**Background**

Operators of injection moulding machines lose output when people unload, polish, glue or weld parts by hand. They need a floor-mounted six-axis industrial robot arm that can be moved between these jobs. They run the arms themselves and pay for the repairs, so a stopped arm must be back at work quickly. It is a middle-priced product, and about 800 will be built a year.

**Goals**

- Carry 10 kg, gripper included, with a reach of 1,500 mm to the wrist centre.
- Withstand 300 N at the tool face, which is the payload at 3 g.
- Turn the three main axes at 130 deg/s or more and the three wrist axes at 220 deg/s or more.
- Swing at least 150 degrees to each side.
- Repeat a position within ±0.1 mm.
- Hold its pose when the power fails.
- Allow motors and moving cables to be changed without separating a joint.

**Constraints**

- The arm weighs no more than 170 kg, and its foot fits a 450 mm square floor plate.
- The tool face follows ISO 9409-1-50-4-M6.
- The existing control cabinet takes 380 V and 5.06 kVA. It gives the arm three-phase 220 V for the motors and 24 V for brakes.
- Protection is IP50 for the body and IP54 for the wrist.
- The main axes have mechanical end stops that hold full drive torque and a strike at teaching speed, 250 mm/s.
- The maker is a machine shop that buys its castings. Its lathes take little over 300 mm across, and it can't heat-treat castings itself.

# The design

## What full stretch asks of the shoulder

I put the shoulder 195 mm ahead of the swing axis and the elbow 650 mm beyond it. The wrist centre lies 634.4 mm along the forearm and 170 mm above the elbow, so it is √(634.4² + 170²) = 657 mm away. Reach is 195 + 650 + 657 = 1,502 mm.

At full stretch the tool face is 1.417 m from the shoulder. The payload alone takes 10 × 9.81 × 1.417 = 139 N·m. With the links and drives I estimate 409 N·m, still to be tested. This number governs the arm: every kilogram beyond the shoulder costs torque.

With 300 N at the tool, the shoulder carries (409 − 139) + 300 × 1.417 = 695 N·m.

## One-sided arm, hollow swing axis, motors in the forearm

| Choice | Taken | Weighed against it |
|---|---|---|
| Upper arm | One-sided; 378 mm across the arm, shoulder drum and cap | An arm on both sides: two 115 mm cheeks beside a 228 mm drum make 458 mm, and enclose the motor |
| Swing motor | Behind the axis, through a spur pair | A motor on the axis blocks the cable passage |
| Wrist motors | Two in the forearm, with belts | Motors at the elbow save part of the 21 N·m that these cost at the shoulder, but need nested shafts through the forearm |
| Links | Cast aluminium | Iron of the same shape weighs over 2.5 times as much; the shoulder is only 3 N·m under its rated torque |
| Shoulder reducer | Size 40E, 1,029 N·m peak | The elbow's size 20E peaks at 412 N·m, which leaves 3 N·m for acceleration |

## Six axes, need against supply

All motors are bought 3,000 rpm servos with brakes and absolute encoders. J1 to J3 have cycloidal reducers, and J4 to J6 strain-wave units whose crossed rollers also carry the joint.

| Axis | Motor | Total ratio | deg/s at about 3,000 rpm | Holding need, N·m | Rated / peak, N·m |
|---|---|---|---|---|---|
| J1 swing | 1.5 kW | 32.54 × 71/21 = 110 | 163 | 0 | 420 / 1,225 |
| J2 shoulder | 1.5 kW | 121 | 148 | 409 | 412 / 1,029 |
| J3 elbow | 750 W | 81 | 223 | about 140 | 155 / 412 |
| J4 roll | 200 W | 51 × 65/47 = 70.5 | 250 | 10.8 | 31 / 94 |
| J5 tilt | 200 W | 50 × 40/30 = 66.7 | 270 | 10.8 | 21 / 44 |
| J6 tool | 100 W | 50 × 32/30 = 53.3 | 337 | set by the load's offset | 12 / 35 |

For J4 and J5 the table gives the payload's share alone, 98.1 N × 0.11 m, with its centre at the tool face. J6 can continuously hold a load whose centre is 12 / 98.1 = 0.12 m off its axis.

J1 turns about 65 kg·m² at full stretch, by estimate. Its peak torque reaches full speed in 65 × 2.84 / 1,225 = 0.15 s, without the rotors. At the shoulder the brake holds 15 × 121 = 1,815 N·m.

The J1 spur pair has 0.08 mm of backlash. At full reach that is 0.08 / 71 / 32.54 × 1,500 = 0.05 mm. I place the motor's seat from a hole bored together with the centre gear's bearing seat.

## Joints that can be bolted up only one way

Each link is centred by a pilot on its reducer and clocked by a dowel. At J1 to J4 and J6 the dowel stands in a radial slot, so pilot and dowel don't fight.

Six M14 screws hold the upper arm at the shoulder. With friction of 0.15, the peak torque needs 1,029 / (0.15 × 0.283 m) = 24 kN from each; 0.283 m is the sum of their radii. Under a bare head that is 154 MPa, close to the casting's yield of 165 MPa. A 28 mm hard washer brings it to 57 MPa. A class 12.9 screw can pull more than 70 kN, where the casting yields under the washer too, so a tightening torque that stays below this must be set before release.

The J5 reducer alone locates the tilt body along its axis. The bearing in the other cheek has 1.5 mm of room, and finds its own place before its retaining compound sets.

## End stops that hold the drive, not a crash

The J2 stop acts 116.5 mm from its axis and must hold (1,029 + 409) / 0.1165 = 12.3 kN. A milled slot takes this on its flanks; the screws only hold the block down. The mild steel noses at J2 and J3 are meant to bend before the castings give. A strike at full speed is therefore a repair: block, buffers and screws are renewed.

## Materials and processes at 800 a year

| Pieces | Material | Process and what it asks |
|---|---|---|
| Base | Cast iron | Sand cast with the connector box; foot, deck and lid face milled |
| Turntable | Ductile iron | Cast, turned, seal track ground; Ø296 to suit the lathe, so the stop rib is let in |
| Turret, upper arm, elbow housing, forearm, tilt body | Aluminium A356 | Cored sand castings, T6 from the foundry; draft and milling stock |
| Motor hood, shoulder cap, rear cover | Aluminium A356 | Sand cast, rims milled |
| Belt covers, elbow cap | PC-ABS V0 | Injection moulded; 3 mm walls, rounded inner corners |
| Spur gears | 42CrMo4 | Turned from tempered bar, hobbed last |
| Wrist shafts, cable tubes | Steel C45 | Turned; seal tracks hardened and ground |
| J6 hub, tool flange; stop rib; pressure ring | Steel C45 | Turned; milled; laser-cut |
| J4 hub, bevel cartridges | Aluminium 7075-T6 | Turned |
| Support ring, input cap, gland plates, pulleys; clamps; motor plates | Aluminium 6061-T6 | Turned; milled; laser-cut |
| Stop blocks | 42CrMo4 at J1, S235 at J2 and J3 | Milled from bar |
| Lid, panel, sole, brackets, plug plates | Steel DC01 | Laser-cut, bent where needed |
| Cartridge shims | Stainless 304 | Laser-cut in several thicknesses |
| Tube liners; cover gaskets | Acetal; foam | Turned; die-cut |

Motors, reducers, mitre gears, belts, bearings, seals, connector and conduit fittings are bought.

## Wires that twist instead of bend

All wires that leave the base rise through the swing axis, in a liner of 37 mm bore. They are tied at both ends of a 470 mm length, on the axis above and 92 mm beside it in the base. The 17 mm bundle's outer wires move 8.5 × 2.88 = 24 mm sideways at 165 degrees, which lengthens them by only 0.6 mm.

A 28 mm conduit loops past the shoulder, runs inside the upper arm and loops past the elbow. The wrist's wires follow the J4 axis. Plug pairs in the turret and elbow divide the harness into base, arm and wrist lengths.

## Building it, and getting a motor out again

1. Join reducer, turntable and turret, lower them into the base on an open trestle, and bolt them from below.
2. Fit the J1 cable tube and motor, and shut the sole. Then thread the base harness down the tube and draw it out through the connector box, as in a repair.
3. Fit the J2 drive and upper arm, then the elbow with J3 and J4 already built in.
4. Add forearm, tilt body, wrist reducers and tool flange.
5. Lay the arm and wrist harnesses, fit the wrist motors, tension the belts, grease, close the covers and set the axes' zeros.

The J1 pinion is 46 mm across and leaves with its motor through a 50 mm hole; J4's is 49 mm, also in 50. The J2 and J3 input gears leave with their motors. The arm must be propped first, because the brake leaves too.

## Check against the brief

- **Payload and reach:** reach met, 1,502 mm; 10 kg not shown yet. At full stretch with the tool pointing outward J2 holds 409 N·m, and 98.1 × 0.1 = 10 N·m more for each 0.1 m that the load's centre lies ahead of the tool face. Its motor holds 4.8 × 121 = 581 N·m, and friction in the reducer helps while the arm stands still. The reducer's rated 412 N·m counts for its life while turning; at rest it bears up to its peak. Short moves are within J2's peak, but constant work at full stretch wears the reducer out sooner. With the load's centre 0.1 m out, J2 needs 419 N·m, over its rating, and J3 about 150 of 155. The J2 reducer's life must be worked out for the hardest work cycle, and a larger one fitted if it falls short. The drive must stay limited to 1,029 N·m for the end stop's sake.
- **300 N at the tool:** J2 is within its peak, 695 of 1,029 N·m, and J5 too, 300 × 0.11 = 33 of 44; the whole arm is to be tested.
- **Speeds:** met; the slowest main axis gives 148 deg/s and the slowest wrist axis 250.
- **Swing:** met, ±165 degrees.
- **Repeatability:** to be tested.
- **Holding pose:** met by six brakes: J2's holds 1,815 N·m against 409, J3's 4 × 81 = 324 against about 140, J4's and J5's over 85 against 10.8, and J6's 0.32 × 53.3 = 17 against the 12 it may carry.
- **Repair:** met for the motors; how long a change takes is still to be timed. New cables have to be threaded through the hollow joints, which is to be tested. The base harness goes in and comes out at the turret, and its lower end is handled through the connector box, while the sole stays shut; laid from below, it could be changed only by lifting the arm off the floor. Its tie sits 190 mm inside the lid, behind an opening of 176 × 132 mm; a trial change before release has to show that there is room.
- **Mass and foot:** met, 150 kg and 400 mm square. The connector box overhangs the floor plate behind.
- **Tool face:** met, with four M6 on a 50 mm circle, a 31.5 mm centring bore and a 6 mm dowel hole.
- **Supply:** to be tested. The motors' ratings add up to 4.25 kW at their shafts; with losses, all six at full power at once could exceed 5.06 kVA. Speeding up at peak torque, J1 and J2 alone reach 1,225 × 2.84 + 1,029 × 2.58 = 6.1 kW. That lasts tenths of a second, but the buyer must say whether the cabinet bears it. Before release this must be measured over the hardest work cycle, and the accelerations lowered if it is too high.
- **IP50 and IP54:** to be tested. The conduit's slit for the upper arm's earth wire lies inside that arm, whose pockets are open, and must be sealed first.
- **End stops:** sized for the drives' torque at J2, whose nose bends at 17 kN against 12.3, and at J3, at 12 against 6. J1's must take 1,225 / 0.156 = 7.9 kN, and its slots are still to be worked out; the strike at teaching speed is to be tested.
- **Price:** not costed; quotes have to be gathered.

Other weak spots remain. Tilting J5 also turns J6, which the controller must correct. The forearm's heavy fork may hold a shrinkage void, so I'll section the first castings. The hood and rear cover carry the same risk, and the elbow housing's feeding is still to be proved.

design.py (build123d, millimetres) builds the pieces and their assembly, and ends with product, the parts list, where each made piece names the folder of its shop programs. Its other words: bodies: what moves as one, the first standing still; joins: how the copies of a body hold; joints: a tree, each at 0 in the pose drawn; couples: gears, screws, belts and cables; order: each copy with the way it comes from, and how far; show: about six seconds of the product at work; stands: false if it is held, hung or bolted down; mounted: what a wall, door or bench holds; yearly: how many are made in a year; spec: the ratings, loads, sizes and flows of such a product; drives: what moves each axis; tools: tool points with their payload; harnesses: wires and cables with their ends, holds and runs, cut to length. Part 1 of 5:

FILE: design.py
"""Six-axis industrial robot arm: 10 kg at 1,500 mm, cycloidal main axes, strain-wave wrist."""

import math
from bisect import bisect
from collections import defaultdict, namedtuple
from functools import cache
from itertools import accumulate

from build123d import *


Screws = namedtuple("Screws", "d length grip points")
Motor = namedtuple("Motor", "frame corner flange pilot spigot shaft reach key stator brake length screws sockets")
Cycloid = namedtuple("Cycloid", "flange pilot output thick nose tail face hub case_screws output_screws gear_screw")
Spur = namedtuple("Spur", "module teeth width thinned")
Seat = namedtuple("Seat", "face steps")
Holes = namedtuple("Holes", "face points d depth kind sink fine", defaults=("plain", None, None))
Dowel = namedtuple("Dowel", "d length radius")
Groove = namedtuple("Groove", "face d width depth")
ORing = namedtuple("ORing", "bore cord width depth")
Notch = namedtuple("Notch", "face d long")
Slot = namedtuple("Slot", "face outline depth")
Stop = namedtuple("Stop", "long wide high keel nose buffer screws")
PlugPlate = namedtuple("PlugPlate", "screws leg lanes along reaches")


def polar(radius, degrees):
    return radius * math.cos(math.radians(degrees)), radius * math.sin(math.radians(degrees))


def circle_of(count, d, start=0.0):
    return [polar(d / 2, start + 360 * k / count) for k in range(count)]


# ---------------------------------------------------------------- axes
SHOULDER_X, SHOULDER_Z, UPPER_ARM, ELBOW_RISE, FOREARM, WRIST = 195, 488, 650, 170, 634.4, 110
RANGES = {"J1": (-165, 165), "J2": (-95, 70), "J3": (-85, 75), "J4": (-180, 180), "J5": (-115, 115), "J6": (-360, 360)}
POSE = {"J1": 0, "J2": 33, "J3": -16, "J4": 0, "J5": 43, "J6": 0}  # from upper arm upright, forearm level
PLAY, WIDE_PLAY, SLIP, TIGHT, LEAD_IN, DRAFT, BLEND = 0.04, 0.15, 0.02, 0.01, 0.5, 1.5, 6
PITCH = {3: 0.5, 4: 0.7, 5: 0.8, 6: 1, 8: 1.25, 10: 1.5, 12: 1.75, 14: 2}
CLEARANCE = {3: 3.4, 4: 4.5, 5: 5.5, 6: 6.6, 8: 9, 10: 11, 12: 13.5, 14: 15.5}
HEAD = {3: (5.5, 2.5), 4: (7, 3), 5: (8.5, 4), 6: (10, 5), 8: (13, 6), 10: (16, 8), 12: (18, 10), 14: (21, 12)}  # ISO 4762: head, key
LOW_HEAD = {5: (3.5, 3), 6: (4, 4)}  # DIN 7984: height, key
WASHER = {4: (4.3, 9, 0.8), 6: (6.4, 12, 1.6), 10: (10.5, 20, 2), 14: (15, 28, 2.5)}  # ISO 7089, 300 HV
PORT_D, PORT_PITCH, PLUG_LONG, PLUG_PROUD = 8, 1, 8, 2  # the grease ports take DIN 906 taper plugs

# ---------------------------------------------------------------- bought drives
# sockets: (out from the axis, sideways, back from the flange) of the power and the encoder socket
M130 = Motor(130, 165, 12, 110, 5, 22, 55, 6, 100, 142, 185, Screws(8, 25, 12, circle_of(4, 145, 45)), ((80, 28, 118), (65, 28, 158)))
M80 = Motor(80, 104, 8, 70, 3, 19, 35, 6, 90, 126, 150, Screws(6, 18, 8, circle_of(4, 90, 45)), ((45, 9, 134), (45, -9, 134)))
M60 = Motor(60, 80, 8, 50, 3, 14, 30, 5, 50, 78, 98, Screws(5, 16, 8, circle_of(4, 70, 45)), ((35, 8, 84), (35, -8, 84)))
M60_TAIL = M60._replace(sockets=((-4, 8, 104), (-4, -8, 104)))  # J5's has its sockets in the end face, where the fork's window shows them
M40 = Motor(40, 54, 6, 30, 2.5, 8, 25, 3, 48, 76, 96, Screws(4, 12, 6, circle_of(2, 46, 45)), ((25, 6.2, 82), (25, -6.2, 82)))
RV40 = Cycloid(190, 160, 140, 24, 25, 23, 53, 36, Screws(8, 45, 24, circle_of(16, 175, 3)),
               Screws(14, 40, 22, [(x, y) for x in (-41, 41) for y in (-29, 0, 29)]), Screws(6, 40, 28, [(0, 0)]))
RV20 = Cycloid(145, 124, 105, 20, 19, 22, 43, 30, Screws(6, 35, 20, circle_of(16, 135, 3)),
               Screws(10, 30, 15, [(x, y) for x in (-30, 30) for y in (-21, 0, 21)]), Screws(5, 50, 40, [(0, 0)]))
RV50_FLANGE, RV50_PILOT, RV50_CARRIER, RV50_HOLLOW, RV50_RATIO = 222, 182, 150, 52, 32.54
SW25_FLANGE, SW25_BACK, SW25_OUTPUT, SW25_SHAFT, SW25_HOLLOW = 110, 90, 85, 40, 27
SW17_FLANGE, SW17_BODY, SW17_PILOT, SW17_OUTPUT, SW17_THICK, SW17_LENGTH, WAVE_HUB, WAVE_RATIO = 79, 63, 58, 38, 8, 35, 18, 50
J1_BACKLASH, J4_BACKLASH, BEVEL_BACKLASH = 0.08, 0.12, 0.06  # the spur pairs run free until pilots and run-out close their centres by 0.11 and 0.16
J1_PINION, J1_GEAR = Spur(2, 21, 27, J1_BACKLASH / 2), Spur(2, 71, 20, J1_BACKLASH / 2)
J4_PINION, J4_GEAR = Spur(1, 47, 11, J4_BACKLASH / 2), Spur(1, 65, 10, J4_BACKLASH / 2)
BEVEL = Spur(1.5, 20, 6, BEVEL_BACKLASH / 2)
J1_DATUM, J4_DATUM = 52, 28  # through holes, bored with each gear's seat; its motor's seat is placed from them
OUTPUT_PILOT = 3.5  # each link is centred so deep on its reducer's output, and clocked by a dowel that enters first
J1_DOWEL, J2_DOWEL, J3_DOWEL, J4_DOWEL, WRIST_DOWEL = Dowel(8, 20, -59), Dowel(8, 20, 59), Dowel(8, 20, 44), Dowel(4, 16, 37.5), Dowel(4, 10, 15)
DOWEL_FLOAT = 0.5  # at J1 to J4 and at J6 each dowel stands in a radial slot, with so much room toward the pilot and away from it
BELT_PITCH, BELT_WIDTH, BELT_BACK, CORD_LINE = 3, 6, 1.2, 0.38  # HTD 3M
J5_BELT, J6_BELT = (145, 30, 40), (100, 30, 32)  # teeth of belt, motor pulley and driven pulley
END_GAP = 0.2
# Every O-ring is squeezed by a fifth, and lies between the grease and the screws of its joint.
J2_RING, J3_RING = (ORing(bore, 3.5, 5, 2.8 - END_GAP) for bore in (140, 106))
TURRET_RING, OUTER_RING, INNER_RING, M130_RING, HUB_RING, PORT_RING = (ORing(bore, 2, 3, 1.6) for bore in (246, 135, 95, 116, 42, 18))
J4_RING, M80_RING, WRIST_RING, M60_RING, TRUNNION_RING, TUBE_RING = (ORing(bore, 1.5, 2, 1.2) for bore in (90, 74, 62, 54, 38, 30))
B698, B6805, B6812 = (8, 19, 6), (25, 37, 7), (60, 78, 10)
SKIRT_SEAL, J1_TUBE_SEAL, J4_TUBE_SEAL, WRIST_SEAL = (240, 260, 10), (48, 62, 8), (25, 35, 7), (12, 16, 3)
SEAL_LEAD = {240: 7, 48: 3.5, 25: 2.5, 12: 2}  # ISO 6194-1: what a shaft's lead-in takes off its diameter, over the same length

# ---------------------------------------------------------------- base
FOOT, FOOT_THICK, FOOT_CORNER, FOOT_FLAT, FOOT_SCOOP, FOOT_PAD = 400, 24, 50, 42, 20, 3
CONE_LOW, CONE_HIGH, CONE_TOP, BASE_TOP = 320, 280, 139, 196
BOX_BACK, BOX_HALF, BOX_BOTTOM, BOX_TOP, BOX_DRAFT, BASE_WALL = -282, 105, 21, 186, 3, 9
DECK_CAST, DECK_UNDER, CARRIER_Z, DECK_TOP = 110, 112, 130, 133
LID_Z, LID_HIGH, SHEET = 103, 168, 4
SOLE_D, SOLE_Z, DRAIN_Z, EARTH_AT, EARTH_LEAN, EYE_THREAD = 334, 7, 138, (-254, 76, 49), 18, 12
CONNECTOR_AT, PANEL_AT, BOARD_AT = (0, -40), (42, 26), (-50, 26)  # on the lid
BOARD, BOARD_THICK, STANDOFF, CELL_D, CELL_LONG, CELL_PITCH = (66, 60), 1.6, 10, 26.2, 50, 28
HOLDER, CELL_SPRING, CELL_CONTACT = (62, 57), 7, 2  # for two IEC R14 cells
RATING_PLATE, RATING_AT = (86, 74, 1), (-210, 103)
J1_CARRIER = Screws(10, 35, CARRIER_Z - DECK_UNDER, circle_of(9, 118))
J1_TUBE = Screws(4, 12, 4, circle_of(4, 68, 45))
LID = Screws(5, 12, SHEET, [(x, y) for x in (-96, 96) for y in (-74, 0, 74)])
CONNECTOR = Screws(4, 8, 4, [(x, y) for x in (-65, 65) for y in (-16, 16)])  # size 24B bulkhead housing
PANEL = Screws(4, 8, SHEET, [(x, y) for x in (-36, 36) for y in (-36, 36)])
CELL_HOLDER = Screws(3, 5, 2, [(-36, 0), (36, 0)])
BOARD_SCREWS = Screws(3, 8, BOARD_THICK, [(x, y) for x in (-28, 28) for y in (-25, 25)])
SOLE, EARTH = Screws(4, 8, 1.5, circle_of(6, 322, 15)), Screws(5, 8, 0.6, [(0, 0)])
BRACKET = Screws(4, 8, 2, [(14, -7), (14, 7)])
POST = BRACKET._replace(length=10, grip=3)
BRACKET_LEG, POST_LEG, J3_LEG, J4_LEAN, POST_LEAN, BASE_BRACKET, POST_X = 64, 195, 100, 10, 5.5, (-92, 0), 27
J1_TUBE_BORE, LINER_BORE, LINER_PRESS, LINER_FLANGE, LINER_MOUTH = 42, 37, 0.15, (48, 4), 4
# leg: one edge of it after the other, from the foot; lanes: the middles of the plug pairs; each is tied at its reach before and behind, on braid or jackets
TURRET_PLATE = PlugPlate(POST, [(-13, 12), (-73, 78), (-73, 186), (27, 186), (27, 78), (13, 12)], [(-53, 133), (-17, 133), (13, 133)], (0, 1), [45] * 3)
ELBOW_PLATE = PlugPlate(BRACKET, [(-13, 10), (-53, 86), (-53, 117), (53, 117), (53, 86), (13, 10)], [(0, 81), (0, 106)], (1, 0), [36, 46])

# ---------------------------------------------------------------- turntable and turret
RING_D, RING_BOTTOM, RING_TOP, FLANGE_D, FLOOR_Z = 296, 198, 244, 326, 267
SKIRT_Z, CASE_Z, CASE_TOP, CHAMBER_Z, CHAMBER_D, GEAR_Z, CEILING_Z = 178, 184, 204, 210, 240, 218, 240
J1_MOTOR_X = -J1_GEAR.module * (J1_GEAR.teeth + J1_PINION.teeth) / 2
DRUM_D, J2_SEAM, DRUM_END, J2_MOTOR_Y, CAP_DEEP = 210, -116, 112, -70, 34
NECK_HALF, PANEL_Y, TURRET_WALL, SLOPE_X, SLOPE = 107, -113, 10, -100, 53
NECK = [(262, 159), (295, 162), (328, 175), (361, 201), (394, 236), (427, 258), (460, 262)]  # height, front
TAIL_WAY, TAIL_REACH, TAIL_R = 237, 135, 52
LABEL_RIB = (76, 40, 5, 288, 345)  # middle, width, rim, and the foot and head of its field
TURRET_GLAND, GLAND_HOLE, GLAND_D, GLAND_THICK, CONDUIT_D, FITTING_LONG = (2, 322), 56, 90, 14, 28, 26
HOOD = [(-113, 41, 55), (-116, 0, 55), (-113, -41, 55), (120, -41, 55), (120, 41, 55)]
HOOD_ROWS, HOOD_RIM = [(262, 0), (462, 7), (484, 14), (496, 25), (500, 40)], 306
HOOD_HALF, HOOD_STRIP, HOOD_GAP = HOOD[0][1] + HOOD[0][2], (8, 3), 2  # the sealing strip, and what the hood squeezes it to
J1_CASE = Screws(10, 40, 24, circle_of(8, 206, 22.5))
TURRET_DOWEL, FOREARM_DOWEL = Dowel(8, 20, -131), Dowel(5, 12, 51)
J1_GEAR_SCREWS = Screws(5, 20, 14, circle_of(6, 84))
PINION_WASHER, PINION_SCREW = (6.4, 30, 2), Screws(6, 12, 2, [(0, 0)])
TURNTABLE = Screws(8, 50, 34, [p for k, p in enumerate(circle_of(12, 262)) if k % 6])  # none at the stop rib, none under the J1 motor
HOOD_SCREWS = Screws(4, 16, 7, [(s, y) for s in (40, 160, 280) for y in (-101, 101)])
CAP_SCREWS = Screws(5, 25, 16, [*(polar(99, a) for a in (0, 90, 170, 300)), polar(TAIL_REACH + TAIL_R - 6, TAIL_WAY)])
GLAND_SCREWS = Screws(4, 12, 5, circle_of(4, 78, 45))
# A stop block's keel lies in a milled slot, whose flanks take the blow; its screws only hold it down
# The mild steel noses of J2 and J3 hold the drive's peak (12.3 and 6 kN), and bend (17 and 12 kN) before their slots give (26 and 19 kN).
J1_STOP = Stop(51, 26, 44, 14, 26 - WIDE_PLAY, (22, 31, 15), Screws(12, 80, 58, [(14, 0), (38, 0)]))
J2_STOP = Stop(42, 20, 9, 14, 14, (12, 13, 7), Screws(8, 35, 23, [(11, 0), (31, 0)]))
J3_STOP = J2_STOP._replace(keel=10, nose=12, screws=J2_STOP.screws._replace(length=30, grip=19))
BLOCK_TIP, SLOT_CORNER, SLOT_CHEEK, J1_BOSS, ZERO_LUG = -15, 5, 10, 24, 12
OVERRUN, LUG_CREST, LUG_FOOT = 1.5, 10, 32  # degrees from the end of a range to the buffer; widths of the lug that meets it
J1_FILL, J1_BLOCK_X, J2_BLOCK, J3_BLOCK = 6, -150, (114, -31), (90, -8)
J2_ZERO, J3_ZERO, J5_ZERO, J6_ZERO = 120, 150, 43.5, 120  # the angles of the zero notches, and the radius of J5's pin holes
RIB_ROOT, RIB_TIP, RIB_WIDE, RIB_HIGH, RIB_SCREW = 136, 162, 16, RING_TOP - RING_BOTTOM, Screws(5, 50, 41, [(147, 0)])

# ---------------------------------------------------------------- upper arm
# y, radius of the lower and the upper hub, radius of the hollow front and of the back
ARM_ROWS = [(-136, 102, 79, 625, 1400), (-139, 104, 81, 625, 1400), (-175, 105.5, 82.5, 625, 1400), (-208, 104.5, 81.5, 625, 1400),
            (-213, 103, 79.5, 612, 1420), (-230, 96, 70, 505, 1620), (-232, 93, 67, 495, 1650)]
ARM_INNER, ARM_PARTING, ARM_OUTER, ARM_WALL = ARM_ROWS[0][0], ARM_ROWS[2][0], ARM_ROWS[-1][0], 8
LOW_POCKET, HIGH_POCKET = [(0, 0, 84), (-42, 84, 41)], [(0, UPPER_ARM, 58), (-33, 578, 38)]
CLAMPS_AT, CLAMP, CLAMP_PINCH = [(-46, 138), (-40, 530)], (68, 36, 12), 1
CLAMP_SCREWS = Screws(5, 40, ARM_WALL + CLAMP[1] / 2, [(-28, 0), (28, 0)])
WASHER_SLOT = (2, 3)  # room round the washers and depth, for each row of hub screws
ARM_BOSSES, ARM_GROOVE = [(-24, 172), (-78, 172), (-18, 496), (-72, 496)], (-50, 195, 490)
ARM_TAPER = (578, 7)

# ---------------------------------------------------------------- elbow
J3_SEAM, ELBOW_END, J3_MOTOR_Y, ELBOW_DRUM, ELBOW_BORE = -135, 78, -96, 164, 134
GATE_PAD = (22, 26, 0.5)  # a flat under the drum, where the casting's gate is milled off
# x, bottom, top, far side, near side, fullness (near, far)
ELBOW_ROWS = [(-70, 22, 214, -58, 108, (4, 4)), (-40, 8, 232, -63, 117, (5, 3.5)), (0, 0, 240, -65, 119, (5, 3)), (40, 16, 241, -67, 117, (5, 2.8)),
              (62, 54, 239, -66, 104, (4, 2.5)), (80, 84, 236, -64, 83, (2.8, 2.2)), (95, 102, 233, -63, 67, (2.1, 2)), (107, 108, 232, -62, 62, (2, 2))]
ELBOW_BACK, ELBOW_NOSE, ELBOW_WALL, ELBOW_GLAND, ELBOW_GLAND_Y = ELBOW_ROWS[0][0], ELBOW_ROWS[-1][0], 5.5, (2, 179), -122
GUSSET_CREST = [(100, 124), (91, 68), (88, 10), (78, -26), (52, -54)]  # x and z, from the nose down to the drum
GUSSET_ARCH = [(-17.5, 30), (-11.5, 8), (0.5, 0), (12.5, 8), (18.5, 30)]  # y, and depth under the crest
ELBOW_BOSSES, ELBOW_BOSS_Z = [(58, -76), (90, -30), (90, 30)], 243
BULKHEAD_X, BULKHEAD, J4_GEAR_X, CHAMBER_END, J4_SEAT_X, J4_OUTPUT_X, J4_RING_D, FOREARM_START = 24, 13, 42, 58, 78, 110, 122, 120
J4_MOTOR_Z = ELBOW_RISE - J4_GEAR.module * (J4_GEAR.teeth + J4_PINION.teeth) / 2
J4_MOTOR_PAD = (16, 12, 2)  # foot, top and height of the pads that keep the motor's screw holes blind toward the grease
J4_CASE = Screws(4, 20, 12, circle_of(12, 101, 15))
J4_OUTPUT = Screws(4, 12, 5, circle_of(12, 75, 15))
J4_GEAR_SCREWS = Screws(3, 16, 10, circle_of(4, 33.5, 45))
J4_TUBE = Screws(3, 10, 3, circle_of(3, 40))
FOREARM_SCREWS, SPOT_FACE = Screws(6, 25, 10, circle_of(6, 102, 30)), (50, 1, 69)  # the spot faces: across, deep, and their centres' radius
J4_BUSH = (18, 20, 22, 26, 1)  # bore, outside, length, flange and its thickness
SHELL, CROWN_COVE, BAY_COVE = 3, 2, 1.5  # wall of the moulded covers, and the radii in their inside corners
ELBOW_CAP, ELBOW_CAP_ROWS = Screws(4, 10, SHELL, circle_of(6, 146)), [(157, 0), (156, 10), (120, 16)]
REAR_COVER = Screws(4, 12, 5, [(0, 207), (72, 198), (98, 155), (98, 85), (-49, 155), (-48, 85)])

# ---------------------------------------------------------------- forearm and wrist
FOREARM_BACK, FORK_HALF, FORK_GAP, FORK_FLOOR, FORK_WEB, FORK_RIM = FOREARM_START - FOREARM, 70, 43, 54, 7, 11
OVAL, COVER_ROWS = [(0, 0, 59), (-195, 0, 46)], [(0, 0), (5, 0.5), (11, 4), (21, 14)]
GASKET, GASKET_WIDE, GASKET_GAP, COVER_FOOT = 1.5, 12.5, 1, 3.3
# x, half height, half width, fullness
FOREARM_ROWS = [(-506, 56, 56, 2), (-492, 48, 48, 2), (-470, 43, 43, 2), (-420, 42, 42, 2), (-350, 42, 43, 2), (-300, 43, 47, 2.3),
                (-260, 44, 55, 2.8), (-225, 45, 63, 3.5), (-190, 45, 65, 4)]
FOREARM_FLANGE, FOREARM_PILOT, NECK_BORE, FLUTE_FLOOR, FLUTE_WIDE, FLUTE_END, TIE_BAR = 120, 62, 60, 35, 27, -285, (-258, 8)
FOREARM_RIM, THROAT = FOREARM_SCREWS.grip + SPOT_FACE[1], [(-98, 0, 40), (-150, 62, 40), (-150, -62, 40)]
TILT_D, TILT_HALF, NOSE_D, NOSE_X, CARTRIDGE_FACE, CARTRIDGE_PILOT = 88, 41, 80, 62, 34, 38
INNER_BEARING, OUTER_BEARING, SUPPORT_BEARING, CAP_BEARING = 25, 65, 50, 53  # from the wrist centre
SUPPORT_FLOAT, SUPPORT_END = 1.5, 61  # the J5 reducer alone locates the tilt body along its axis
PULLEY_LONG, PULLEY_FACE, PULLEY_RIM, PULLEY_GROOVE, KEY, PLATE = 14, 7, 1.5, (1.9, 1.3), (2, 8), 6
# At each end of a wrist shaft a screw clamps a keyed hub, a spacer and a bearing against the shaft's shoulder
HUB_LONG, HUB_PROUD, SPACER, END_WASHER = 12, 0.5, (8.1, 11, 1), (3.2, 12, 1)
END_SCREW = Screws(3, 8, END_WASHER[2] + HUB_PROUD, [(0, 0)])
BEARING_END = OUTER_BEARING + B698[2]
PULLEY_AT = BEARING_END + SPACER[2]
SHIM, PRESSURE_RING, TILT_WEB = (CARTRIDGE_PILOT + 0.4, 56, 0.5), (16, 37.4, 2), 5
PLUG_BOSS, THROAT_RIB, THROAT_BLEND, WRIST_BLEND = (24, 2), (8, 3), 10, 4
J6_TIE = (-160, 31)  # a tie goes through this hole and the window beside it
J5_BACK = FORK_FLOOR + SW17_THICK
J5_CASE = Screws(4, 20, SW17_THICK + 4, circle_of(6, 71, 30))
J6_CASE = J5_CASE._replace(length=16, grip=SW17_THICK)
SUPPORT = J5_CASE._replace(length=12, grip=4)
SW17_SCREWS = Screws(5, 14, TILT_WEB + PRESSURE_RING[2], circle_of(6, 27, 30))
J6_HUB_SCREWS = SW17_SCREWS._replace(length=10, grip=3)
CARTRIDGE = Screws(4, 12, 5, circle_of(4, 47, 45))
J5_PLATE = Screws(4, 14, PLATE, [(-53, -8), (-53, 8), (41, -22), (41, 22)])
J6_PLATE = Screws(4, 14, PLATE, [(x, y) for x in (-32, 32) for y in (-14, 14)])
COVER_SCREWS = Screws(4, 12, SHELL + GASKET_GAP, [(54, 0), (-236, 0), *((x, s * z) for x, z in ((-33, 52), (-131, 45), (-208, 39)) for s in (1, -1))])
TOOL_D, TOOL_PILOT, TOOL_RECESS, TOOL_CIRCLE = 63, 31.5, 6, 50  # ISO 9409-1-50-4-M6
TOOL_SCREWS, TOOL_DOWEL, J6_HUB_D = Screws(4, 10, 5, circle_of(8, TOOL_CIRCLE, 22.5)), Dowel(4, 10, -TOOL_CIRCLE / 2), 58


def belt_span(belt):
    """Distance between the pulleys of a toothed belt."""
    teeth, small, large = belt
    free = BELT_PITCH * (teeth - (small + large) / 2)
    return (free + math.sqrt(free**2 - 2 * (BELT_PITCH * (large - small) / math.pi) ** 2)) / 4


def pulley_d(teeth):
    return teeth * BELT_PITCH / math.pi - 2 * CORD_LINE


def tip_d(gear):
    return gear.module * (gear.teeth + 2)


J5_MOTOR_X, J6_MOTOR_X = -belt_span(J5_BELT), -belt_span(J6_BELT)


# ================================================================ work planes and features
def top(z, x=0, y=0):
    return Plane((x, y, z), (1, 0, 0), (0, 0, 1))


def under(z, x=0, y=0):
    return Plane((x, y, z), (1, 0, 0), (0, 0, -1))


def near(y, x=0, z=0):
    return Plane((x, y, z), (1, 0, 0), (0, -1, 0))


def far(y, x=0, z=0):
    return Plane((x, y, z), (1, 0, 0), (0, 1, 0))


def front(x, y=0, z=0):
    return Plane((x, y, z), (0, 1, 0), (1, 0, 0))


def rear(x, y=0, z=0):
    return Plane((x, y, z), (0, -1, 0), (-1, 0, 0))


def moved(plane, x=0, y=0, z=0, turn=0, flip=False):
    return Plane(plane.location * Pos(x, y, z) * Rot(0, 0, turn) * Rot(180 * flip, 0, 0))


def on_drum(y, radius, angle, x=0, z=0):
    """A plane that touches a drum lying along y."""
    out_x, out_z = polar(1, angle)
    return Plane((x + radius * out_x, y, z + radius * out_z), (0, 1, 0), (out_x, 0, out_z))


def flipped(screws):
    """The same screws, seen from the other side."""
    return screws._replace(points=[(x, -y) for x, y in screws.points])


def hull(circles, inset=0.0):
    """The outline round circles (x, y, r) that follow one another counter-clockwise."""
    rounds = [(Vector(x, y), r - inset) for x, y, r in circles]
    pairs = list(zip(rounds, rounds[1:] + rounds[:1]))
    ways = [math.degrees(math.atan2((b - a).Y, (b - a).X) - math.acos((r - s) / (b - a).length)) for (a, r), (b, s) in pairs]
    edges = []
    for k, ((a, r), (b, s)) in enumerate(pairs):
        sweep = (ways[k] - ways[k - 1]) % 360
        edges.append(Edge.make_three_point_arc(*(a + Vector(polar(r, ways[k - 1] + sweep * f)) for f in (0, 0.5, 1))))
        edges.append(Edge.make_line(a + Vector(polar(r, ways[k])), b + Vector(polar(s, ways[k]))))
    return Wire(edges)


def corners(x0, x1, y0, y1, r):
    return [(x0 + r, y0 + r, r), (x1 - r, y0 + r, r), (x1 - r, y1 - r, r), (x0 + r, y1 - r, r)]


def tiers(plane, circles, rows):
    """A solid on an outline that is set in at each height: rows of (height, inset)."""
    return Solid.make_loft([plane.offset(z) * hull(circles, inset) for z, inset in rows], ruled=True)


def prism(plane, circles, high):
    return Solid.extrude(plane * Face(hull(circles)), plane.z_dir * high)


def chamfered(profile):
    """A turned profile of (diameter, z) or (diameter, z, chamfer) with its chamfers drawn out."""
    points = []
    for k, (d, z, *c) in enumerate(profile):
        for other in (profile[k - 1], profile[(k + 1) % len(profile)]) if c else ():
            share = c[0] / math.hypot((other[0] - d) / 2, other[1] - z)
            points.append((d + (other[0] - d) * share, z + (other[1] - z) * share))
        points += [] if c else [(d, z)]
    return points


def spun(profile, plane=Plane.XY):
    outline = Wire.make_polygon([plane.from_local_coords((d / 2, 0, z)) for d, z in chamfered(profile)])
    return Solid.revolve(Face(outline), 360, Axis(plane.origin, plane.z_dir))


def half_section(profile):
    """The sketch of a turned piece, for revolving about z."""
    return Face(Wire.make_polygon([(d / 2, 0, z) for d, z in chamfered(profile)]))


def disc(plane, d, z0, z1, d1=None):
    return spun([(0, z0), (d, z0), (d1 or d, z1), (0, z1)], plane)


def section(x, y0, y1, z0, z1, above, below):
    """A rounded outline across x that leans in from the parting z = 0; fullness 2 is an ellipse, 6 nearly square."""
    y, half, edges = (y0 + y1) / 2, (y1 - y0) / 2, []
    for high, power in ((z1, above), (z0, below)):
        lean = math.tan(math.radians(DRAFT)) * abs(high) * min(power - 2, 1)
        turns = [k * math.pi / 400 for k in range(401)]
        rise = [abs(math.sin(t)) ** (2 / power) if 0 < k < 400 else 0 for k, t in enumerate(turns)]
        fine = [(x, y + (half - lean * r) * math.copysign(abs(math.cos(t)) ** (2 / power), math.cos(t)), high * r) for t, r in zip(turns, rise)]
        run = [0, *accumulate(map(math.dist, fine, fine[1:]))]
        spots = [(bisect(run, s := run[-1] * k / 12) - 1, s) for k in range(1, 12)]
        between = [Vector(fine[i]) + (Vector(fine[i + 1]) - Vector(fine[i])) * ((s - run[i]) / (run[i + 1] - run[i])) for i, s in spots]
        ways = [Vector(0, -lean, way * high).normalized() * (run[-1] / 12) for way in (1, -1)]
        edges.append(Edge.make_spline([Vector(fine[0]), *between, Vector(fine[-1])], ways, parameters=list(range(13)), scale=False))
    return Wire(edges)


def sculpted(rows, count=16):
    """A smooth solid along x, parted at y = 0, through rows (x, bottom, top, far, near, fullness)."""
    flat = [(*row[:5], *row[5]) for row in rows]
    steps = [math.hypot(b[0] - a[0], max(abs(v - u) for u, v in zip(a[1:5], b[1:5]))) for a, b in zip(flat, flat[1:])]
    rates = [[(v - u) / h for u, v in zip(a, b)] for a, b, h in zip(flat, flat[1:], steps)]
    slopes = [rates[0], *([2 * p * q / (p + q) if p * q > 0 else 0 for p, q in zip(a, b)] for a, b in zip(rates, rates[1:])), rates[-1]]
    outlines = []
    for i in range(count):
        s, k = i * sum(steps) / (count - 1), 0
        while k < len(steps) - 1 and s > steps[k]:
            s, k = s - steps[k], k + 1
        t, h = s / steps[k], steps[k]
        row = [(1 + 2 * t) * (1 - t) ** 2 * a + t * (1 - t) ** 2 * h * p + t * t * (3 - 2 * t) * b + t * t * (t - 1) * h * q
               for a, b, p, q in zip(flat[k], flat[k + 1], slopes[k], slopes[k + 1])]
        outlines.append(Plane.XZ * section(*row))
    return Solid.make_loft(outlines)


def blend_in(builder, shape, radius):
    """Adds a shape to a casting, with a fillet all along the seam."""
    before = builder.part
    add(shape)
    fillet(new_edges(before, shape, combined=builder.part), radius)


def tapped(face, screws, through=None):
    pitch = PITCH[screws.d]
    depth = through + 2.5 * pitch if through else math.ceil(screws.length - screws.grip + 1.5 * pitch)
    return Holes(face, screws.points, screws.d, depth, "tapped")


def clear(face, screws, sunk=0):
    """Clearance holes from the face under the heads, counterbored where the heads lie sunk."""
    return Holes(face, screws.points, CLEARANCE[screws.d], screws.grip, "through", (HEAD[screws.d][0] + 1, sunk) if sunk else None)


def dowel_hole(face, dowel):
    return Holes(face, [(dowel.radius, 0)], dowel.d, dowel.length / 2 + 0.5, "reamed")


def dowel_slot(face, dowel):
    """Its flanks clock the link, and the pilot alone centres it."""
    return Slot(face, [(dowel.radius + side * DOWEL_FLOAT, 0, (dowel.d + PLAY) / 2) for side in (-1, 1)], dowel.length / 2 + 0.5)


def zero_notch(face, radius, angle, d=6, long=8):
    """A half-round notch in a rim. At its axis' zero a gauge drops into it and into its mate across the seam."""
    return Notch(moved(face, *polar(radius, angle), turn=angle), d, long)


def earth_thread(face, sunk=1):
    """A spot face, left bare, and the thread of one earth screw."""
    return tapped(face, EARTH)._replace(sink=(14, sunk))


def grease_ports(face, points, depth):
    return Holes(face, points, PORT_D, depth, "tapped", fine=PORT_PITCH)


def slot_outline(stop):
    return corners(-SLOT_CORNER, stop.long, -stop.wide / 2, stop.wide / 2, SLOT_CORNER)


def stop_slot(stop, face):
    return prism(face.offset(-stop.keel), slot_outline(stop), stop.keel)


def ring_groove(face, ring):
    """The ring lies against the groove's outer wall."""
    return Groove(face, ring.bore + 2 * ring.cord - ring.width, ring.width, ring.depth)


def ring_step(ring, depth):
    """The step of a seat in which a ring seals round a spigot."""
    return ring.bore + 2 * ring.depth, depth + ring.width


def pitch_of(holes):
    return holes.fine or PITCH.get(holes.d)


def drilled_depth(holes):
    return holes.depth + 2 * pitch_of(holes) if holes.kind == "tapped" else holes.depth


def cutters(cuts):
    """What a piece's seats, grooves, notches, slots and holes take away."""
    solids = []
    for cut in cuts.values():
        if isinstance(cut, Groove):
            inner, outer = cut.d - cut.width, cut.d + cut.width
            solids.append(spun([(inner, 0), (inner, -cut.depth), (outer, -cut.depth), (outer, 0)], cut.face))
        elif isinstance(cut, Notch):
            solids.append(prism(cut.face.offset(-cut.long), [(0, 0, cut.d / 2), (cut.d, 0, cut.d / 2)], cut.long))
        elif isinstance(cut, Slot):
            solids.append(prism(cut.face, cut.outline, -cut.depth).fuse(tiers(cut.face, cut.outline, [(-2 * LEAD_IN, LEAD_IN), (0, -LEAD_IN)])))
        elif isinstance(cut, Seat):
            profile, z = [(0, 0)], 0
            for d, depth in cut.steps:
                profile += [(d + 2 * LEAD_IN, z), (d, z - LEAD_IN), (d, -depth)]
                z = -depth
            solids.append(spun([*profile, (0, z)], cut.face))
        else:
            profile = [(0, cut.sink[1]), cut.sink, (cut.sink[0], 0)] if cut.sink else [(0, 0)]
            profile += [(cut.d, 0), (cut.d, -cut.depth)]
            if cut.kind == "tapped":
                profile += [(cut.d - pitch_of(cut), -cut.depth), (cut.d - pitch_of(cut), -drilled_depth(cut))]
            solids += [spun([*profile, (0, profile[-1][1] - 0.3 * cut.d * (cut.kind == "pointed"))], moved(cut.face, x, y)) for x, y in cut.points]
    return solids


def tooth_flank(gear, dedendum=1.25):
    """(radius, half angle of the tooth) from root to tip of a 20 degree involute."""
    module, teeth, _, thinned = gear
    pitch = module * teeth / 2
    base, root, tip = pitch * math.cos(math.radians(20)), pitch - dedendum * module, pitch + module
    involute = lambda r: math.tan(math.acos(min(base / r, 1))) - math.acos(min(base / r, 1))
    half = lambda r: math.degrees((math.pi / 2 - thinned / module) / teeth + involute(pitch) - involute(r))
    start = max(base, root)
    return [(r, half(r)) for r in [root] * (root < base) + [start + (tip - start) * k / 4 for k in range(5)]]


def gear_sketch(gear):
    flank, step, edges = tooth_flank(gear), 360 / gear.teeth, []
    for k in range(gear.teeth):
        up, down = ([Vector(polar(r, k * step + side * a)) for r, a in flank] for side in (-1, 1))
        edges += [Edge.make_spline(up[-5:]), Edge.make_three_point_arc(up[-1], polar(flank[-1][0], k * step), down[-1]), Edge.make_spline(down[-5:])]
        edges += [Edge.make_line(*side[:2]) for side in (up, down) if len(flank) > 5]
        edges.append(Edge.make_line(down[0], polar(flank[0][0], (k + 1) * step - flank[0][1])))
    return Face(Wire(edges))


def key_top(shaft, key):
    """From the axis to the back of a DIN 6885 key."""
    return shaft / 2 + 0.4 * key


def keyway(shaft, key, z0, z1):
    return Solid.make_box(key_top(shaft, key) + 0.2, key, z1 - z0, top(z0, 0, -key / 2))


# ================================================================ base
ANCHORS = [(sx * x, sy * y) for sx in (1, -1) for sy in (1, -1) for x, y in ((168, 128), (128, 168))]
LID_FACE, J1_BLOCK_FACE = rear(BOX_BACK, 0, LID_Z), moved(top(BOX_TOP, J1_BLOCK_X), turn=180)
BASE_BRACKET_FACE = moved(under(DECK_CAST, *BASE_BRACKET), 0, 15, turn=90)
DRAIN_FACE = far(CONE_HIGH / 2 + 1, 0, DRAIN_Z)
BASE_EARTHS = [Plane(rear(EARTH_AT[0], side * EARTH_AT[1], EARTH_AT[2]).location * Rot(-EARTH_LEAN, 0, 0)) for side in (-1, 1)]  # they look up at the lid's opening
CORNER_HOLES = circle_of(4, 404, 45)
BASE_CUTS = {
    "anchor holes": Holes(top(FOOT_THICK), ANCHORS, 18, FOOT_THICK, "through"),
    "dowel holes": Holes(top(FOOT_THICK), CORNER_HOLES[1::2], 10, FOOT_THICK, "through"),
    "lifting threads": Holes(top(FOOT_THICK), CORNER_HOLES[::2], EYE_THREAD, FOOT_THICK + 4, "tapped"),  # for DIN 580 eye bolts
    "seal seat": Seat(top(BASE_TOP), [(SKIRT_SEAL[1], SKIRT_SEAL[2] + 1)]),
    "carrier seat": Seat(top(DECK_TOP), [(RV50_CARRIER, DECK_TOP - CARRIER_Z), (50, DECK_TOP - DECK_UNDER)]),
    "screw face": Seat(under(DECK_CAST), [(142, DECK_UNDER - DECK_CAST)]),
    "carrier screws": clear(under(DECK_UNDER), J1_CARRIER),
    "carrier dowel": dowel_slot(top(CARRIER_Z), J1_DOWEL),
    "tube screws": tapped(under(DECK_UNDER), J1_TUBE),
    "bracket screws": tapped(BASE_BRACKET_FACE, BRACKET),
    "outer O-ring": ring_groove(top(CARRIER_Z), OUTER_RING),
    "inner O-ring": ring_groove(top(CARRIER_Z), INNER_RING),
    "tube O-ring": ring_groove(under(DECK_UNDER), M60_RING),
    "sole seat": Seat(under(0), [(SOLE_D + 2, SOLE_Z)]),
    "sole screws": tapped(under(SOLE_Z), SOLE),
    "grease drain": grease_ports(DRAIN_FACE, [(0, 0)], 12),
    "drain bore": Holes(DRAIN_FACE, [(0, 0)], 5, 24),
    **{f"earth screw {k}": earth_thread(face, 2) for k, face in enumerate(BASE_EARTHS, 1)},
    "stop block screws": tapped(J1_BLOCK_FACE.offset(-J1_STOP.keel), J1_STOP.screws, J1_BOSS),
    "zero notch": zero_notch(top(BASE_TOP), RIB_TIP, 0, long=ZERO_LUG + 1),
    "lid screws": tapped(LID_FACE, LID),
}


@cache
def base_body():
    half, cut = FOOT / 2, FOOT / 2 - FOOT_CORNER
    scoop = ((cut - FOOT_FLAT) ** 2 + FOOT_SCOOP**2) / FOOT_SCOOP
    blank, high = 1.3 * FOOT, FOOT_THICK + 2 * BLEND
    with BuildPart() as offcut:  # all that lies outside the foot's outline
        add(disc(Plane.XY, blank + 2, 0, high))
        outline = [(x * (half - 4) - side * y * (cut - 2), y * (half - 4) + side * x * (cut - 2), 4) for x, y in circle_of(4, 2) for side in (-1, 1)]
        add(tiers(Plane.XY, outline, [(0, 0.6), (BOX_BOTTOM, 0), (high, 3)]), mode=Mode.SUBTRACT)
        with PolarLocations(half - FOOT_SCOOP + scoop / 2, 4):
            add(spun([(0, 0), (scoop + 1.2, 0), (scoop, BOX_BOTTOM), (scoop + 6, high), (0, high)]))
        with Locations(Rot(0, 0, 0), Rot(0, 0, 90)):  # it stands on its four corners
            Box(FOOT + 2, 2 * (cut - FOOT_FLAT) - 10, 2 * FOOT_PAD)
    with BuildPart() as box:
        with BuildSketch(front(BOX_BACK)) as end:
            Polygon((-BOX_HALF, BOX_BOTTOM), (BOX_HALF, BOX_BOTTOM), (BOX_HALF - BOX_DRAFT, BOX_TOP), (BOX_DRAFT - BOX_HALF, BOX_TOP), align=None)
            fillet(end.vertices().group_by(Axis.Y)[-1], BLEND)
        extrude(amount=-BOX_BACK)
    with BuildPart() as body:
        with BuildSketch(Plane.XZ) as cone:
            Polygon((0, 0), (blank / 2, 0), (blank / 2, FOOT_THICK), (CONE_LOW / 2, FOOT_THICK),
                    (CONE_HIGH / 2, CONE_TOP), (CONE_HIGH / 2 - 1, BASE_TOP), (0, BASE_TOP), align=None)
            fillet(cone.vertices().sort_by_distance((CONE_LOW / 2, FOOT_THICK))[0], 8)
            fillet(cone.vertices().sort_by_distance((CONE_HIGH / 2, CONE_TOP))[0], 40)
        revolve()
        add(box.part)
        fillet(body.edges(Select.NEW).filter_by_position(Axis.Z, FOOT_THICK - 0.1, BASE_TOP), BLEND)
        add(offcut.part, mode=Mode.SUBTRACT)
        add(box.part)
        add(prism(under(BASE_TOP), corners(CONE_HIGH / 2 - 6, RIB_TIP, -RIB_WIDE / 2, RIB_WIDE / 2, 2), ZERO_LUG))
    return body.part


@cache
def base_room():
    """Cone and box are hollow under the deck."""
    inner = BOX_HALF - BASE_WALL - 2
    with BuildPart() as room:
        add(prism(front(BOX_BACK + 14), corners(-inner, inner, BOX_BOTTOM + BASE_WALL, BOX_TOP - BASE_WALL, 8), 200))
        add(disc(Plane.XY, CONE_HIGH + 6, DECK_CAST, BASE_TOP, CONE_HIGH - 6), mode=Mode.SUBTRACT)
        add(prism(front(BOX_BACK), corners(-88, 88, LID_Z - 66, LID_Z + 66, 6), 14))
        revolve(half_section([(0, 0), (CONE_LOW - 12, 0), (CONE_LOW - 12, FOOT_PAD), (CONE_HIGH - 10, DECK_CAST, 6), (0, DECK_CAST)]))
        for side, face in zip((1, -1), BASE_EARTHS):  # bosses for the earth screws and the stop block
            add(prism(moved(face, 7.5 * side, -7.5, -18), corners(-16.5, 16.5, -16.5, 16.5, 5), 20), mode=Mode.SUBTRACT)
        add(tiers(J1_BLOCK_FACE, slot_outline(J1_STOP), [(-J1_STOP.keel - J1_BOSS, -10), (0, -22)]), mode=Mode.SUBTRACT)
    return room.part


def base_well():
    """The grease well round the J1 reducer."""
    return spun([(0, DECK_TOP), (SKIRT_SEAL[1] - 14, DECK_TOP, 5), (SKIRT_SEAL[1] - 5, BASE_TOP + 5), (0, BASE_TOP + 5)])


def make_base():
    with BuildPart() as base:
        add(base_body())
        add([base_room(), base_well(), stop_slot(J1_STOP, J1_BLOCK_FACE)], mode=Mode.SUBTRACT)
        add(cutters(BASE_CUTS), mode=Mode.SUBTRACT)
    return base.part


# ================================================================ turret
J2_FACE, J1_MOTOR_FACE = near(J2_SEAM, SHOULDER_X, SHOULDER_Z), top(FLOOR_Z, J1_MOTOR_X)
J2_MOTOR_FACE, CAP_FACE = moved(far(J2_MOTOR_Y, SHOULDER_X, SHOULDER_Z), turn=-TAIL_WAY), far(DRUM_END, SHOULDER_X, SHOULDER_Z)
SLOPE_FACE = Plane(Pos(SLOPE_X, 0, FLOOR_Z) * Rot(0, -SLOPE, 0))
TURRET_GLAND_FACE, J2_BLOCK_FACE = near(PANEL_Y, *TURRET_GLAND), on_drum(J2_SEAM, *J2_BLOCK, SHOULDER_X, SHOULDER_Z)
POST_FACE, J1_FILL_FACE = top(FLOOR_Z, POST_X), Plane(Rot(0, 0, J1_FILL) * front(FLANGE_D / 2, 0, 256).location)
TURRET_BRACKET_FACE, TURRET_EARTHS = top(FLOOR_Z, 10, -68), [top(FLOOR_Z - 1, *at) for at in ((30, 40), (-8, -40), (44, -60))]
TURRET_PLATE_FACE = moved(top(FLOOR_Z, 55, -29), turn=-90)
TAIL = [(*polar(50, -TAIL_WAY), TAIL_R), (*polar(TAIL_REACH, -TAIL_WAY), TAIL_R)]
TURRET_WINDOW = corners(-40, HOOD_RIM - 24, -84, 84, 20)  # in the slope, under the hood
TURRET_CUTS = {
    "centre gear bearing": Seat(under(CEILING_Z), [(B6812[1] + SLIP, B6812[2] + END_GAP), (72, B6812[2] + END_GAP + 1), (J1_TUBE_SEAL[1], 19), (J1_DATUM, FLOOR_Z - CEILING_Z)]),
    "turntable screws": tapped(under(RING_TOP), TURNTABLE),
    "dowel": dowel_hole(under(RING_TOP), TURRET_DOWEL),
    "rib screw": tapped(under(RING_TOP), RIB_SCREW),
    "turntable O-ring": ring_groove(under(RING_TOP), TURRET_RING),
    "grease way": Holes(under(CEILING_Z), [polar(108, -J1_FILL)], 6, 19),
    "J1 motor seat": Seat(J1_MOTOR_FACE, [(M130.pilot, M130.spigot + 1), (50, FLOOR_Z - CEILING_Z)]),
    "J1 motor O-ring": ring_groove(J1_MOTOR_FACE, M130_RING),
    "J1 motor screws": tapped(J1_MOTOR_FACE, M130.screws),
    "post screws": tapped(POST_FACE, POST),
    "bracket screws": tapped(TURRET_BRACKET_FACE, BRACKET),
    "plug plate screws": tapped(TURRET_PLATE_FACE, TURRET_PLATE.screws),
    **{f"earth screw {k}": earth_thread(face) for k, face in enumerate(TURRET_EARTHS, 1)},
    "J2 reducer seat": Seat(J2_FACE, [(RV40.pilot, RV40.tail + END_GAP), (M130.pilot, J2_MOTOR_Y - J2_SEAM)]),
    "J2 reducer O-ring": ring_groove(J2_FACE.offset(-RV40.tail - END_GAP), J2_RING),
    "J2 reducer screws": tapped(J2_FACE, RV40.case_screws),
    "J2 motor lead-in": Seat(J2_MOTOR_FACE, [(M130.pilot, 1)]),
    "J2 motor O-ring": ring_groove(J2_MOTOR_FACE, M130_RING),
    "J2 motor screws": tapped(J2_MOTOR_FACE, M130.screws),
    "gland hole": Seat(TURRET_GLAND_FACE, [(GLAND_HOLE, 17)]),
    "gland screws": tapped(TURRET_GLAND_FACE, GLAND_SCREWS),
    "cap screws": tapped(CAP_FACE, flipped(CAP_SCREWS)),
    "hood screws": tapped(SLOPE_FACE, HOOD_SCREWS),
    "stop block screws": tapped(J2_BLOCK_FACE.offset(-J2_STOP.keel), J2_STOP.screws),
    "zero notch": zero_notch(J2_FACE, DRUM_D / 2, J2_ZERO),
    "lifting thread": Holes(top(SHOULDER_Z + DRUM_D / 2 - 1, SHOULDER_X, J2_MOTOR_Y - 10), [(0, 0)], EYE_THREAD, 24, "tapped", (32, 2)),  # for a DIN 580 eye bolt
    "grease port": grease_ports(J1_FILL_FACE, [(0, 0)], 10),
    "grease bore": Holes(J1_FILL_FACE, [(0, 0)], 5, 55),
}


def turret_neck(wall=0):
    """The column that flares from the flange into the shoulder drum."""
    half, outlines = NECK_HALF - wall, []
    for z, nose in NECK:
        a, b, back = Vector(45, -half, z), Vector(45, half, z), Vector(-190, 0, 0)
        reach = nose - 1.3 * wall - a.X
        bow = [a, (a.X + 0.76 * reach, -0.75 * half, z), (a.X + reach, 0, z), (a.X + 0.76 * reach, 0.75 * half, z), b]
        outlines.append(Wire([Edge.make_spline([Vector(p) for p in bow], [Vector(0.8 * reach, 0, 0), Vector(-0.8 * reach, 0, 0)], parameters=[0, 1.1, 2, 2.9, 4], scale=False),
                              *Wire.make_polygon([b, b + back, a + back, a], close=False).edges()]))
    return Solid.make_loft(outlines).fuse(Solid.extrude(Face(outlines[-1]), (0, 0, 92 - wall))).clean()


def block_pad(face):
    half = J2_STOP.wide / 2 + SLOT_CHEEK
    return tiers(face, corners(-6, J2_STOP.long + 4, -half, half, 5), [(-18, -11), (0, 0)]).split(Plane(face.origin, z_dir=face.x_dir))

@cache
def turret_body():
    with BuildPart() as body:
        add(disc(Plane.XY, 2 * FLANGE_D, RING_TOP, FLOOR_Z))
        blend_in(body, turret_neck(), BLEND)
        revolve(half_section([(FLANGE_D, RING_TOP), (3 * FLANGE_D, RING_TOP), (3 * FLANGE_D, FLOOR_Z + BLEND), (FLANGE_D, FLOOR_Z + BLEND)]), mode=Mode.SUBTRACT)
        split(bisect_by=SLOPE_FACE, keep=Keep.BOTTOM)
        blend_in(body, spun([(0, J2_SEAM), (DRUM_D, J2_SEAM), (DRUM_D + 4, 0), (DRUM_D, DRUM_END), (0, DRUM_END)], moved(far(0, SHOULDER_X, SHOULDER_Z), turn=160)), 4)
        add(tiers(near(0), corners(-150, 50, NECK[0][0], 480, 6), [(NECK_HALF - 2, -1), (-PANEL_Y, 0)]).split(SLOPE_FACE, Keep.BOTTOM))
        with BuildSketch(top(RING_TOP)) as flange:
            Circle(FLANGE_D / 2)
            add(Face(hull([*HOOD[:3], (0, -41, 55), (0, 41, 55)])))  # the hood stands on this tail
        extrude(amount=FLOOR_Z - RING_TOP)
        with BuildSketch(front(-200)):  # the flange's top falls away to both sides
            for side in (1, -1):
                Polygon(*[(side * (1 - PANEL_Y), FLOOR_Z), (side * 170, FLOOR_Z - 1.5), (side * 170, FLOOR_Z)][::side], align=None)
        extrude(amount=400, mode=Mode.SUBTRACT)
        revolve(half_section([(0, CEILING_Z), (CHAMBER_D - WIDE_PLAY, CEILING_Z, LEAD_IN), (CHAMBER_D - WIDE_PLAY, RING_TOP), (0, RING_TOP)]))
        add(tiers(CAP_FACE, TAIL, [(-100, -2), (0, 0)]))
        add(block_pad(J2_BLOCK_FACE))
        x, wide, rim, label, high = LABEL_RIB  # an upright rib with a sunk field, at whose foot the axis label has its pad
        add(tiers(near(0), corners(x - wide / 2, x + wide / 2, NECK[0][0] - 8, high + 2 * rim, 6), [(95, -9), (-1 - PANEL_Y, 0)]))
        add(tiers(near(0), corners(x - wide / 2 + rim, x + wide / 2 - rim, label, high, 4), [(NECK_HALF + 1, 1.5), (-PANEL_Y, 0)]), mode=Mode.SUBTRACT)
    return body.part


@cache
def turret_room():
    """One hollow from the hood's window to the J2 motor."""
    axis, bore = moved(far(0, SHOULDER_X, SHOULDER_Z), turn=160), DRUM_D - 16
    with BuildPart() as room:
        add(turret_neck(TURRET_WALL))
        split(bisect_by=SLOPE_FACE.offset(-14), keep=Keep.BOTTOM)
        add(prism(SLOPE_FACE.offset(-16), TURRET_WINDOW, 16))
        split(bisect_by=top(FLOOR_Z))
        add(disc(axis, DRUM_D - 4, J2_SEAM, J2_MOTOR_Y), mode=Mode.SUBTRACT)
        add(spun([(0, J2_MOTOR_Y), (bore, J2_MOTOR_Y), (bore, DRUM_END - 22), (bore - 10, DRUM_END - 16), (bore - 10, DRUM_END), (0, DRUM_END)], axis))
        add(tiers(CAP_FACE, TAIL, [(-60, 12), (0, 12)]))
    return room.part


def make_turret():
    with BuildPart() as turret:
        add(turret_body())
        add([turret_room(), stop_slot(J2_STOP, J2_BLOCK_FACE)], mode=Mode.SUBTRACT)
        add(cutters(TURRET_CUTS), mode=Mode.SUBTRACT)
    return turret.part


HOOD_CUTS = {"screw holes": clear(moved(SLOPE_FACE, flip=True), HOOD_SCREWS)}
HOOD_REBATE = 2 * HOOD_HALF + 2


@cache
def hood_body(stock=0):
    with BuildPart() as body:
        add(tiers(Plane.XY, HOOD, HOOD_ROWS))
        split(bisect_by=SLOPE_FACE.offset(-stock))
        add(tiers(SLOPE_FACE, corners(0, HOOD_RIM, -NECK_HALF, NECK_HALF, 12), [(-stock, 0), (HOOD_SCREWS.grip, 0.3)]))
        split(bisect_by=top(FLOOR_Z + HOOD_GAP - stock))
    return body.part


def hood_room():
    return tiers(Plane.XY, HOOD, [(z - drop, inset + side) for (z, inset), drop, side in zip(HOOD_ROWS, (0, 1, 2, 3.5, 4), (4, 4, 3.5, 2, 1))])


def make_motor_hood():
    """It stands on the two rails under its screws; the rebate between them and its foot edge press on the sealing strip."""
    with BuildPart() as hood:
        add(hood_body())
        add(hood_room(), mode=Mode.SUBTRACT)
        with BuildSketch(SLOPE_FACE):
            Rectangle(HOOD_RIM, HOOD_REBATE, align=(Align.MIN, Align.CENTER))
        extrude(amount=HOOD_GAP, mode=Mode.SUBTRACT)
        add(cutters(HOOD_CUTS), mode=Mode.SUBTRACT)
    return hood.part


def make_hood_seal():
    """One strip, stuck round the turret's tail and up round the window in its slope."""
    (wide, thick), mitre = HOOD_STRIP, Plane(SLOPE_FACE.origin, z_dir=SLOPE_FACE.x_dir + Vector(1, 0, 0))
    loops = ((top(FLOOR_Z), HOOD, Keep.BOTTOM), (SLOPE_FACE, corners(-50, HOOD_RIM - 6, -HOOD_HALF, HOOD_HALF, 30), Keep.TOP))
    with BuildPart() as seal:
        for face, outline, keep in loops:
            with BuildSketch(face):
                add(Face(hull(outline), [hull(outline, wide)]))
            add(extrude(amount=thick, mode=Mode.PRIVATE).split(mitre, keep))
    return seal.part


SHOULDER_CAP_CUTS = {"screw notches": clear(top(CAP_SCREWS.grip), flipped(CAP_SCREWS))._replace(sink=(14, CAP_DEEP - CAP_SCREWS.grip))}


def shoulder_cap_room():
    inner, deep = DRUM_D - 12, CAP_DEEP - 5
    with BuildPart() as room:
        revolve(half_section([(0, 0), (inner, 0), (inner - 3, deep, 4), (0, deep)]))
        add(tiers(Plane.XY, TAIL, [(0, 6), (deep - 3, 8)]))
        add([disc(top(0, x, y), 22, 0, CAP_DEEP, 25) for x, y in flipped(CAP_SCREWS).points], mode=Mode.SUBTRACT)
    return room.part


def shoulder_cap_body():
    with BuildPart() as cap:
        revolve(half_section([(0, 0), (DRUM_D, 0), (DRUM_D - 3, CAP_DEEP), (0, CAP_DEEP)]))
        fillet(cap.edges().sort_by(Axis.Z)[-1], 6)
        add(tiers(Plane.XY, TAIL, [(0, 0), (CAP_DEEP - 8, 1), (CAP_DEEP - 4, 3), (CAP_DEEP - 3, 6)]))
    return cap.part


def make_shoulder_cap():
    with BuildPart() as cap:
        add(shoulder_cap_body())
        add(shoulder_cap_room(), mode=Mode.SUBTRACT)
        add(cutters(SHOULDER_CAP_CUTS), mode=Mode.SUBTRACT)
    return cap.part


# ================================================================ upper arm
J2_HUB, J3_HUB = far(J2_SEAM - 1), far(J3_SEAM - 1, 0, UPPER_ARM)
WASHER_FACES = [near(seam - unit.face - unit.output_screws.grip, 0, z) for seam, unit, z in ((J2_SEAM, RV40, 0), (J3_SEAM, RV20, UPPER_ARM))]
WASHER_SLOTS = [(face, [(*screws.points[k], WASHER[screws.d][1] / 2 + WASHER_SLOT[0]) for k in row])
                for face, screws in zip(WASHER_FACES, (RV40.output_screws, RV20.output_screws)) for row in ((0, 2), (3, 5))]
LOW_FLOOR, HIGH_FLOOR = (face.offset(WASHER_SLOT[1]) for face in WASHER_FACES)
ARM_TIP = Plane(near(ARM_OUTER, 0, ARM_TAPER[0]).location * Rot(-ARM_TAPER[1], 0, 0))
J2_PORTS, J3_PORTS = [(8, -44), (-8, 44)], [(0, -37), (0, 37)]
CLAMP_Y, ARM_EARTH = ARM_OUTER + ARM_WALL + CLAMP[1] / 2, near(ARM_INNER - 16, -46, 112)


def hub_cuts(name, face, floor, unit, ports, dowel):
    """An arm hub shrouds the reducer's case and is bolted to its output."""
    deep = unit.face - 1
    return {
        f"{name} hub": Seat(face, [(unit.flange + 3, unit.thick + unit.case_screws.d + 1), (unit.pilot + 4, deep - OUTPUT_PILOT), (unit.output, deep)]),
        f"{name} O-ring": ring_groove(face.offset(-deep), HUB_RING),
        **{f"{name} port O-ring {k}": ring_groove(moved(face, x, -y, -deep), PORT_RING) for k, (x, y) in enumerate(ports, 1)},
        f"{name} output screws": clear(face.offset(-deep), unit.output_screws),
        f"{name} dowel": dowel_slot(face.offset(-deep), dowel),
        f"{name} grease wells": Holes(face.offset(-deep), [(x, -y) for x, y in ports], 16, 5, "pointed", (16, 4)),
        f"{name} grease ports": grease_ports(floor, ports, face.origin.Y - deep - floor.origin.Y - 2),
    }


ARM_CUTS = {
    **hub_cuts("J2", J2_HUB, LOW_FLOOR, RV40, J2_PORTS, J2_DOWEL),
    **hub_cuts("J3", J3_HUB, HIGH_FLOOR, RV20, J3_PORTS, J3_DOWEL),
    "J2 zero notch": zero_notch(J2_HUB, DRUM_D / 2, -J2_ZERO),
    "J3 zero notch": zero_notch(J3_HUB, ELBOW_DRUM / 2 - 3, -J3_ZERO),
    "pointer hole": Holes(on_drum(ARM_PARTING, ELBOW_DRUM / 2 + 10, J3_BLOCK[1], 0, UPPER_ARM), [(0, 0)], 4, 8),
    "earth screw": tapped(ARM_EARTH, EARTH),
    **{f"clamp screws {k}": clear(near(ARM_OUTER, *at), CLAMP_SCREWS) for k, at in enumerate(CLAMPS_AT, 1)},
    "accessory threads": Holes(near(ARM_OUTER - 3), ARM_BOSSES, 6, ARM_WALL + 6, "tapped"),
}


def bow(low, high, hollow, back):
    """Two circles (x, y, r) joined by a hollow arc in front and a full arc behind."""
    a, b = Vector(low[:2]), Vector(high[:2])
    along, span, sides = (b - a).normalized(), (b - a).length, []
    for radius, sign in ((hollow, 1), (back, -1)):
        to_a, to_b = radius + sign * low[2], radius + sign * high[2]
        run = (to_a**2 - to_b**2 + span**2) / (2 * span)
        centre = a + along * run + Vector(along.Y, -along.X) * math.sqrt(to_a**2 - run**2)
        sides.append([centre + (p - centre).normalized() * radius for p in (a, (a + b) / 2, b)])
    fore, aft = sides
    arcs = [fore, (fore[2], b + along * high[2], aft[2]), aft[::-1], (aft[0], a - along * low[2], fore[0])]
    return Wire([Edge.make_three_point_arc(*arc) for arc in arcs])


def lug(face, outline, end):
    return tiers(face, outline, [(ARM_PARTING - 8, 1.5), (ARM_PARTING, -1), (end, 0)])


def buffer_contact(stop, z, angle, side):
    """Where a buffer meets the arm, OVERRUN past the block's last angle: x lies along its face, and side * y points into the arm."""
    return moved(moved(far(0, 0, z), turn=side * OVERRUN - angle), y=side * (stop.nose / 2 + stop.buffer[2]))


J2_CONTACTS = {side: buffer_contact(J2_STOP, 0, J2_BLOCK[1] - end, side) for side, end in zip((-1, 1), RANGES["J2"])}
J3_CONTACTS = {side: buffer_contact(J3_STOP, UPPER_ARM, J3_BLOCK[1] + end, side) for side, end in zip((1, -1), RANGES["J3"])}


def stop_lug(contact, side, hub, tip, end):
    """A buttress on a hub, which the whole buffer meets squarely."""
    outline = [(hub - 16, 2, 2), (tip - 1, 2, 2), (tip - 3, LUG_CREST - 3, 4), (hub - 16, LUG_FOOT, 2)]
    return lug(contact, [(x, side * y, r) for x, y, r in outline][::side], end)
